Hand-over note: visit to a group of contract laboratories (food, water and solvents)

They run several hundred gas chromatographs and want a second source for the column they use most: a capillary GC column, 30 m long with a 0.32 mm bore. With the distributors who asked for the same thing, we should plan on 20,000 a year.

What it has to do
- Their methods are validated on a 5% phenyl polysiloxane phase, 0.25 micrometre thick. That stays. Length 30 m, within 0.5 m.
- Helium at up to 1.4 bar gauge. Oven programmes run from 40 to 290 °C, and every turn must follow the oven air closely.
- Each end goes through a ferrule with a 0.5 mm bore, in the instrument's own column nut.
- It hangs on the hangers already in the ovens. These are made for 7 inch (178 mm) coils and hold them by rods up to 1.5 mm thick, which must pass through the product.
- Room in the oven: a 210 mm circle, 80 mm high. Mass no more than 50 g, because the hangers are light and the ovens must heat fast.

Handling
- Technicians lift it with gloved fingertips and must not touch the tube. Allow 18 mm for a fingertip.
- About 500 mm of tube must come free at each end by hand, without tools.
- Between uses it lies on a shelf or bench, with the ends shut against air and moisture. They open and close the ends themselves, many times.
- Identification must stay readable from above after the oven: a flat area of 60 x 12 mm.

Money
Works cost up to 140 euros, with no more than 80,000 euros of new plant and tooling.

Our side
We are a general laboratory-ware maker: machining, moulding in plastics and rubber, casting, presswork, wire and tube forming, printing, welding, finishing, and a small glass shop that draws lengths up to 3 m. We have the usual specialist suppliers for glass, coatings, chemicals and electronics.

# The design

**What really loads a 30 m glass-thin tube**

Pressure is not the problem. A tube of 0.32 mm bore with a 0.04 mm wall, at 1.4 bar, sees a hoop stress of 0.14 x 0.16 / 0.04 = 0.6 MPa. Coiling is the problem, because the tube stays bent for life. The other cases are lifting the product by one point, heating to 290 °C, and a technician pushing something onto a fragile free end.

The hanger fixes the coil at 178 mm. What remains open is the tube, what carries it, and how the ends are kept shut.

**The tube: silica, and bought whole**

I compare fused silica with stainless steel. A steel tube of the same bore and 0.44 mm outside diameter weighs 17 g against 4 g for silica, which would take the finished product to 51 g. Its wall also needs more treatment before polar compounds pass without trailing. Silica wins.

The glass is 0.40 mm outside, with 0.02 mm of polyimide to protect its surface from scratches. That makes 0.44 mm, which passes the 0.5 mm ferrule with 0.06 mm of play.

Our glass shop draws 3 m. Ten lengths would mean nine joints, each a possible leak and a disturbance to the gas. A draw tower and a film line would not fit in 80,000 euros. So the tube is bought as one unbroken length, coated at the draw, proof-tested at 690 MPa, deactivated, and with the 0.25 micrometre film already bonded. It is rated from -60 to 325 °C.

I allow a third of the proof stress, 230 MPa, for permanent bending.

**Carrying 53 laps without shading them**

A tied bundle is the lightest carrier, but its inner turns sit behind the outer ones and lag the oven air. A sheet-steel drum supports every turn. At 178 mm diameter, 36 mm high and 0.5 mm thick it weighs about 80 g, and it blocks the air from one side. An open wire basket does neither.

The tube is woven round upright posts, inside one and outside the next. With an even number of posts every lap would take the same side of a given post. With an odd number each lap takes the other side from the one before, so neighbours cross midway between posts and the tube grips the posts from both sides. I estimate about 4 mN at each post, still to be tested. No tie or glue is needed, and that is what lets a technician free the ends by hand.

I take seven posts. Five would leave free spans of 100 mm instead of 72 mm. Nine would add wire and tighten the outward bows to a radius of 78 mm. With seven, the tightest bow is 82 mm, and the tucked ends are bent to 80 mm: 72,000 x 0.2 / 80 = 180 MPa, inside the 230 MPa limit while cold.

The laps rise 0.67 mm per turn, so neighbours still clear each other by 0.23 mm where they cross. There are 372 spans between posts. With both tails they take 30.1 m, in a band 36 mm high.

**Two rings that touch only at the posts**

A single flat ring would give each post leg one weld to hinge on, and no opening for the hanger rods. Instead I use two rings of 1.5 mm wire, of one shape, the upper one turned over. Each rises 2.5 mm at the seven corners and runs straight between them. The rings meet at the corners and stand 5 mm apart elsewhere, which lets a 1.5 mm rod through. The lower straights are the feet. The upper ones stop the coil from below.

**Posts that are also the handle**

Each post is a hairpin of 1.2 mm wire with its legs 6.2 mm apart, welded across the inside of both rings. The loop at the top is bent into an S that reaches 4.8 mm inward and outward on the centre line. It overhangs the laps by more than 4 mm on both sides, so they cannot slip off. Both cut ends are at the bottom, below the glass, and stop about 0.5 mm above the bench.

The coil ends 44 mm above the bench and the legs run straight for another 21 mm. That bare length is for fingertips.

The worst lift is by the post opposite the tag, with the centre of mass about 105 mm away: 0.38 N x 105 mm = 40 N mm. Shared by two legs of 0.17 mm3 section modulus, this gives 118 MPa. Hard-drawn 304 wire yields at 800 MPa or more, and at about 200 MPa where a weld has softened it.

**A name that survives the oven**

Printed labels and most plastics will not last at 290 °C. The tag is 0.6 mm stainless 304 sheet, 84 x 25 mm, to be laser-marked. It lies on two feet of the lower ring, with a notch round one post. It reaches inward past the upper ring, so the text can be read from above. At 8 g it is a fifth of the whole mass, which is reason enough to keep it thin.

**Shutting a 0.44 mm end**

Melting the tips shut would cost tube at every use. A small silicone cap can go on and off. Its 0.35 mm blind bore stretches by a quarter over the tube and seals along 1.5 mm. A cone leads the tube in, and the floor of the bore stops it.

I estimate the force at 0.29 MPa x 2.1 mm2 x 0.5 = 0.3 N. A free end held 20 mm from its tip buckles at about 0.33 N (pi² x 53 N mm² / (4 x 20²)). That margin is thin. With the cap guided in the fingers the limit is about 2.7 N, so that is how it must be fitted.

**Making it at 20,000 a year**

Rings and posts are bent from stock wire on a CNC bender: 40,000 rings and 140,000 posts without a forming die for either. This asks for one bend radius per piece and, in the ring, straights between the bends. Each ring's ends are butt-welded in the flat of a corner, between the legs of a post. The tag is blanked from strip and tumbled. The caps are pressed in a mould that parts at the mouth, with the bore on a pin along the pull.

**Assembly: all heat before the glass**

1. Lay the lower ring in a seven-station jig, set the upper ring on it, and resistance-weld the corners.
2. Set the posts inside the corners and weld the 28 crossings.
3. Slide the tag outward between the rings and laser-weld it to two feet from below.
4. Clean and passivate the basket.
5. Weave the finished tube on cold, from the bottom upward.
6. Trim the sealed tips, then test for leaks, retention and bleed.
7. Cap both ends and tuck them inside the coil.

**Check against the brief**

- Phase and length: met, by purchase specification and at 30.1 m, within 29.5 to 30.5 m.
- Helium at 1.4 bar: met, 0.6 MPa in the wall against the 230 MPa allowed for lasting stress.
- 290 °C: to be tested. The tube is rated to 325 °C, but the steel basket grows about 0.8 mm across and the silica hardly at all, which bends the tube more tightly at the posts. That hot stress must be worked out against the 230 MPa before release. The caps must never go into the oven.
- Turns following the oven air: to be tested.
- Ferrule: met, 0.44 mm in 0.5 mm.
- Hanger: met, 178 mm post circle; openings of 5 mm, or 4.4 mm above the tag, for rods of 1.5 mm.
- Room: met, 189 mm circle over the post heads and 69 mm high, in a space of 210 by 80 mm.
- Mass: met, 38 g of the 50 g allowed.
- Fingertip room: met, 21 mm where 18 mm is asked.
- Free ends: length met, one lap gives 560 mm besides the tail, and 500 mm is needed; unweaving it by hand to be tested.
- Ends shut in storage: to be tested, with the cap force measured on first samples, new and after many refits.
- Marking: area met, 60 x 13 mm in clear view against 60 x 12 mm; legibility after the oven to be tested.
- Cost: not costed. The bought tube, the single ring shape and the bent stock wire serve it. The tube's price and the weaving time must be set against the 140 euros.
- Plant and tooling: not shown to fit in 80,000 euros. The welding jigs, weaving equipment, blanking tool, cap mould and test equipment have yet to be priced.

One more point stays open. The capped ends are held inside the coil only by their own spring, so a hard knock can free one. Either the basket gets a catch for each cap that still opens without tools, which isn't in the model yet, or the laboratories must say whether they can take the risk.

design.py (build123d, millimetres) builds the pieces and their assembly, and ends with product, the parts list, where each made piece names the folder of its shop programs. Its other words: bodies: what moves as one, the first standing still; joins: how the copies of a body hold; joints: a tree, each at 0 in the pose drawn; holds_by: the pair that keeps a setting, or hand, or load; loose: taken away before the rest moves; flexible: thin and springy; stops: copies that meet at the end of a range; order: each copy with the way it comes from, and how far; show: about six seconds of the product at work; in_place: wound, tied or threaded where it sits; yearly: how many are made in a year; spec: the ratings, loads, sizes and flows of such a product.

FILE: design.py
"""Capillary GC column, 30 m x 0.32 mm, woven on a seven-post wire basket."""
from math import cos, hypot, radians, sin, tan

from build123d import *


# Basket
POSTS = 7
STEP = 360 / POSTS
POST_R = 89
FRONT = -79  # bearing of the front post

# Base rings: they touch at the corners and spread apart between them
RING_WIRE = 1.5
RING_BEND = 4
CORNER_FLAT = 9
CORNER_WIDTH = 19
JOGGLE = 2.5
BUTT_GAP = 0.1  # drawn shut in the jig and butt-welded
WAIST_Z = RING_WIRE + JOGGLE  # where the two rings meet

# Posts
POST_WIRE = 1.2
POST_BEND = 1.8
LEG_PITCH = 6.2
HEAD_Z = 68
HEAD_REACH = 4.8  # inward and outward
HEAD_LOOP = 4.4
HEAD_RISE = 1.2
KNEE_Z = 2.2  # the legs close to a V under the rings
TOE_Z = 1
TOE_GAP = 1.3

# Tag
TAG_LENGTH = 84
TAG_WIDTH = 25
TAG_THICK = 0.6
TAG_R = 91  # it laps over two feet of the lower ring
TAG_OUTER_CORNER = 12
TAG_INNER_CORNER = 4
TAG_POST = 4
TAG_OFFSET = 10  # degrees from that post
NOTCH_WIDTH = CORNER_WIDTH + 3  # clears the ring's raised corner
NOTCH_DEPTH = 3
NOTCH_CORNER = 1

# Capillary: one unbroken length, straight when free and woven cold (180 MPa in the glass at most)
BORE = 0.32
FILM_UM = 0.25  # stationary phase, phase ratio 320
GLASS_D = 0.4
POLYIMIDE = 0.02
TUBE_D = GLASS_D + 2 * POLYIMIDE  # takes the 0.5 mm ferrule of a 10-32 column nut
LAP_PITCH = 0.67
SPANS = 372  # woven from post to post: 30 m with both tails
FIRST_POST = 3
COIL_Z = 2 * WAIST_Z + TUBE_D / 2  # the first lap starts on the upper ring

# Tails: each is tucked inside the coil, where its spring leans the cap on the middle laps
TAIL_R = 80
TAIL_TURN = 100
TAIL_TILT = 8
TAIL_STRAIGHT = 40

# End caps
CAP_D = 3
CAP_LENGTH = 5
CAP_EDGE = 0.5
CAP_BORE = 0.35  # stretched by a quarter over the tube
CAP_LAND = 1.5  # the length that seals
CAP_MOUTH = 1.3  # a long cone leads the tube in
CAP_DEPTH = 3
CAP_PULL = CAP_DEPTH + 1


def at_post(k, z=0):
    """The frame of post k: +x points outward through it."""
    return Pos(0, 0, z) * Rot(0, 0, FRONT + k * STEP)


def bent_wire(path, d):
    """Round wire along a centre line."""
    with BuildPart() as form:
        with BuildSketch(Plane(path @ 0, z_dir=path % 0)):
            Circle(d / 2)
        sweep(path=path)
    return form.part


def ring_path():
    """Seven feet and seven raised corners; the ends butt in a corner, between the legs of a post."""
    r, low = POST_R + (POST_WIRE + RING_WIRE) / 2, RING_WIRE / 2
    high = low + JOGGLE
    corner = [Vector(r, -CORNER_WIDTH / 2, low), Vector(r, -CORNER_FLAT / 2, high),
              Vector(r, CORNER_FLAT / 2, high), Vector(r, CORNER_WIDTH / 2, low)]
    points = [p.rotate(Axis.Z, k * STEP) for k in range(POSTS) for p in corner]
    with BuildLine() as line:
        FilletPolyline((r, BUTT_GAP / 2, high), *points[2:], *points[:2], (r, -BUTT_GAP / 2, high), radius=RING_BEND)
    return line.wire()


def make_ring():
    return bent_wire(ring_path(), RING_WIRE)


def post_path():
    """A hairpin whose S-shaped head overhangs the inner and the outer laps."""
    y = -LEG_PITCH / 2
    half = [Vector(0, -TOE_GAP / 2, TOE_Z), Vector(0, y, KNEE_Z), Vector(0, y, HEAD_Z - HEAD_RISE),
            Vector(HEAD_REACH, y, HEAD_Z), Vector(HEAD_REACH, y + HEAD_LOOP, HEAD_Z)]
    with BuildLine() as line:
        FilletPolyline(*half, *[p.rotate(Axis.Z, 180) for p in reversed(half)], radius=POST_BEND)
    return line.wire()


def make_post():
    return bent_wire(post_path(), POST_WIRE)


def make_tag():
    """A segment of the basket's circle, with rounded ends and a notch round the post."""
    centre = Pos(TAG_WIDTH / 2 - TAG_R, 0)
    with BuildPart() as tag:
        with BuildSketch() as outline:
            with Locations(centre):
                Circle(TAG_R)
            Rectangle(TAG_WIDTH, TAG_LENGTH, mode=Mode.INTERSECT)
            fillet(outline.vertices().group_by(Axis.X)[1], TAG_OUTER_CORNER)
            fillet(outline.vertices().group_by(Axis.X)[0], TAG_INNER_CORNER)
            with Locations(centre * Rot(0, 0, TAG_OFFSET) * Pos(TAG_R, 0)):
                Rectangle(2 * NOTCH_DEPTH, NOTCH_WIDTH, mode=Mode.SUBTRACT)
            fillet(outline.vertices(Select.LAST), NOTCH_CORNER)
        extrude(amount=TAG_THICK)
    return tag.part


def capillary_path():
    """Bows that pass inside one post and outside the next, and a tail at each end."""
    r, half, rise = hypot(POST_R, LEG_PITCH / 2), radians(STEP / 2), LAP_PITCH / POSTS
    x, y = r * cos(half), r * sin(half)  # where the laps cross, midway between posts
    slant = (POST_WIRE + TUBE_D) * cos(half / 2) ** 2 / y  # of a lap there, so that it bears on the legs
    bows = []
    for side in (-1, 1):
        z = rise / 2 * (1 + side * tan(half) * tan(slant))
        crown = x + y * tan((half + side * slant) / 2)
        bows.append(Edge.make_three_point_arc((x, -y, -z), (crown, 0, 0), (x, y, z)))
    places = [Pos(0, 0, k * rise) * Rot(0, 0, k * STEP) for k in range(SPANS + 1)]
    last = bows[0].trim(0, 0.5)
    tuck = Plane(last @ 1, x_dir=last % 1, z_dir=last.normal()) * Rot(-TAIL_TILT, 0, 0)
    with BuildLine() as tail:
        curve = JernArc((0, 0), (1, 0), TAIL_R, TAIL_TURN)
        PolarLine(curve @ 1, TAIL_STRAIGHT, TAIL_TURN)
    end = [last, *[tuck * edge for edge in tail.edges()]]
    return Wire([*[Rot(180, 0, 0) * edge for edge in reversed(end)],
                 *[places[k] * bows[k % 2] for k in range(1, SPANS)],
                 *[places[-1] * edge for edge in end]])


def make_capillary():
    """The glass in its polyimide coat, open from end to end."""
    path = capillary_path()
    with BuildPart() as tube:
        with BuildSketch(Plane(path @ 0, z_dir=path % 0)):
            Ellipse(TUBE_D / 2, TUBE_D / 2)
            Ellipse(BORE / 2, BORE / 2, mode=Mode.SUBTRACT)
        sweep(path=path, clean=False)
    return tube.part


def make_end_cap():
    """The floor of its blind bore is at z = 0, its mouth below."""
    with BuildPart() as cap:
        with BuildSketch(Plane.XY.offset(-CAP_DEPTH)):
            Circle(CAP_D / 2)
        extrude(amount=CAP_LENGTH)
        fillet(cap.edges().sort_by(Axis.Z)[-1], CAP_EDGE)
        with BuildSketch(Plane.XZ):
            Polygon((0, 0), (0, -CAP_DEPTH), (CAP_MOUTH / 2, -CAP_DEPTH), (CAP_BORE / 2, -CAP_LAND), (CAP_BORE / 2, 0),
                    align=None)
        revolve(axis=Axis.Z, mode=Mode.SUBTRACT)
    return cap.part


TAG = at_post(TAG_POST, RING_WIRE) * Rot(0, 0, -TAG_OFFSET) * Pos(TAG_R - TAG_WIDTH / 2, 0, 0)
COIL = at_post(FIRST_POST, COIL_Z)
BORE_LINE = COIL * capillary_path()
INLET = Plane(BORE_LINE @ 0, z_dir=-(BORE_LINE % 0))
OUTLET = Plane(BORE_LINE @ 1, z_dir=BORE_LINE % 1)

if __name__ == "__main__":
    ring, post, cap = make_ring(), make_post(), make_end_cap()
    assembly = Compound(children=[
        at_post(2) * ring,  # Ring-1
        at_post(5, 2 * WAIST_Z) * Rot(180, 0, 0) * ring,  # Ring-2
        *[at_post(k) * Pos(POST_R, 0, 0) * post for k in range(POSTS)],  # Post
        TAG * make_tag(),  # Tag-1
        COIL * make_capillary(),  # Capillary-1
        INLET.location * cap,  # End cap-1
        OUTLET.location * cap,  # End cap-2
    ])

POST_NAMES = [f"Post-{k + 1}" for k in range(POSTS)]
ENDS = [("inlet cap", "End cap-1", INLET), ("outlet cap", "End cap-2", OUTLET)]
GRAMS = 38
WEIGHT = GRAMS / 100  # N
BAR = 1.4
CAP_FORCE = 0.3  # N: 0.29 MPa from the stretched bore on 2.1 mm2, friction 0.5
TUBE_GRIP = 20  # from the tip: so short an end takes the cap without buckling
BY_POST = {"grip": "Post-1", "at": Vector(POST_R, 0, HEAD_Z - 12).rotate(Axis.Z, FRONT)}
BY_CAPS = [{"joint": name, "grip": cap, "at": end.origin, "hold": "Capillary-1", "by": [[cap, "Capillary-1"]],
            "source": "worked"} for name, cap, end in ENDS]
# The tube bends freely and has no joint
BY_TUBE = {"grip": "Capillary-1", "at": INLET.origin - TUBE_GRIP * INLET.z_dir}

product = {
    "name": "Capillary GC column 30 m x 0.32 mm",
    "yearly": 20000,
    "pieces": {
        # rings and posts are of hard-drawn 304 wire, yield 800 MPa or more
        "Ring": {"folder": "ring", "material": "stainless steel 304", "finish": "stainless steel"},
        "Post": {"folder": "post", "material": "stainless steel 304", "finish": "stainless steel"},
        "Tag": {"folder": "tag", "material": "stainless steel 304", "finish": "stainless steel"},
        # drawn, coated, conditioned and tested by a supplier with a draw tower and a film line
        "Capillary": {"bought": f"fused silica capillary {BORE} x {TUBE_D:.2f} mm, 30 m in one length, "
                                "polyimide-coated at the draw, proof-tested at 690 MPa, bore deactivated, "
                                f"bonded {FILM_UM} um film of 5% phenyl polysiloxane, -60 to 325 C",
                      "material": "quartz glass", "finish": "#e08a38 plastic", "grams": 4.1, "flexible": True},
        "End cap": {"folder": "end_cap", "material": "silicone", "finish": "#b5532a rubber"},
    },
    "bodies": {"basket": ["Ring-1"], **{name: [cap] for name, cap, _ in ENDS}},
    "joins": [
        ["Ring-2", "Ring-1", "weld"],
        ["Tag-1", "Ring-1", "weld"],  # laser-welded from below along two feet
        *[[post, ring, "weld"] for post in POST_NAMES for ring in ("Ring-1", "Ring-2")],  # cross-wire resistance welds
    ],
    # a cap comes right off; its slide ends once it is free of the tube
    "joints": [{"name": name, "type": "slide", "on": "basket", "moves": name, "at": end.origin, "axis": end.z_dir,
                "range": [0, CAP_PULL], "loose": True, "holds_by": [cap, "Capillary-1"]} for name, cap, end in ENDS],
    "stops": [{"joint": name, "at": 0, "between": [cap, "Capillary-1"]} for name, cap, _ in ENDS],
    "order": [
        {"put": ["Ring-1"]},
        {"put": ["Ring-2"], "from": [0, 0, 1], "travel": 10},
        {"put": POST_NAMES, "from": [0, 0, 1], "travel": 15},
        {"put": ["Tag-1"], "from": -Plane(at_post(TAG_POST)).x_dir, "travel": 15},  # slid in between the rings
        {"put": ["Capillary-1"], "in_place": "wound"},  # friction on the legs holds it; upper ring and heads shut it in
        *[{"put": [cap], "from": end.z_dir, "travel": CAP_PULL} for _, cap, end in ENDS],  # before the ends are tucked in
    ],
    "show": [{"move": {name: to}, "seconds": 1.5} for to in (CAP_PULL, 0) for name, _, _ in ENDS],
    "spec": {
        "size": [184, 184, 69], "grams": GRAMS, "bar": BAR,
        "mates": [],  # the ends are plain tube; nut, ferrule and hanger belong to the instrument
        "wetted": ["Capillary-1"], "meets": ["helium", "hydrogen", "ethanol", "hexane"],
        "range_c": [-60, 325],  # in its polyimide coat, with the caps off
        "loads": [{"in": "Capillary-1", "bar": BAR}],
        "flows": [{"of": "helium", "bar": BAR, "bore": BORE,
                   "in": INLET.origin - INLET.z_dir, "out": OUTLET.origin - OUTLET.z_dir,
                   "open": {name: CAP_PULL for name, _, _ in ENDS}}],
        "acts": [
            {"act": "lift", "mate": "bench", **BY_POST, "by": ["weight"],
             "curve": [[0, 0], [1, WEIGHT], [100, WEIGHT]], "source": "worked"},
            *[{"act": f"pull off the {cap['joint']}", **cap, "from": 0, "to": CAP_PULL,
               "curve": [[0, 0], [0.2, CAP_FORCE], [CAP_LAND, 0], [CAP_PULL, 0]]} for cap in BY_CAPS],
            {"act": "unweave one lap", "mate": "basket", **BY_TUBE, "hold": "Post-1", "by": ["bending of the tube"],
             "curve": [[0, 0], [5, 0.02], [30, 0.05], [35, 0.01]], "source": "estimated"},
            {"act": "thread on nut and ferrule", "mate": "0.5 mm ferrule", **BY_TUBE, "by": ["sliding with play"],
             "curve": [[0, 0], [1, 0.02], [20, 0.02]], "source": "estimated"},
            {"act": "score and break off the tip", "mate": "scoring wafer", **BY_TUBE, "by": ["scored glass"],
             "curve": [[0, 0], [2, 0.1], [2.1, 0]], "source": "estimated"},
            {"act": "hang in the oven", "mate": "oven hanger", **BY_POST, "by": ["weight"],
             "curve": [[0, WEIGHT], [19, WEIGHT], [20, 0]], "source": "worked"},
            # the tube is only held at its depth while the instrument's nut is tightened into the instrument's port
            {"act": "feed the end into the instrument", "mate": "inlet or detector", **BY_TUBE, "by": ["sliding with play"],
             "curve": [[0, 0], [1, 0.02], [15, 0.02]], "source": "estimated"},
            *[{"act": f"refit the {cap['joint']}", **cap, "from": CAP_PULL, "to": 0,
               "curve": [[CAP_PULL, 0], [CAP_LAND, 0], [0, CAP_FORCE]]} for cap in BY_CAPS],
        ],
    },
}
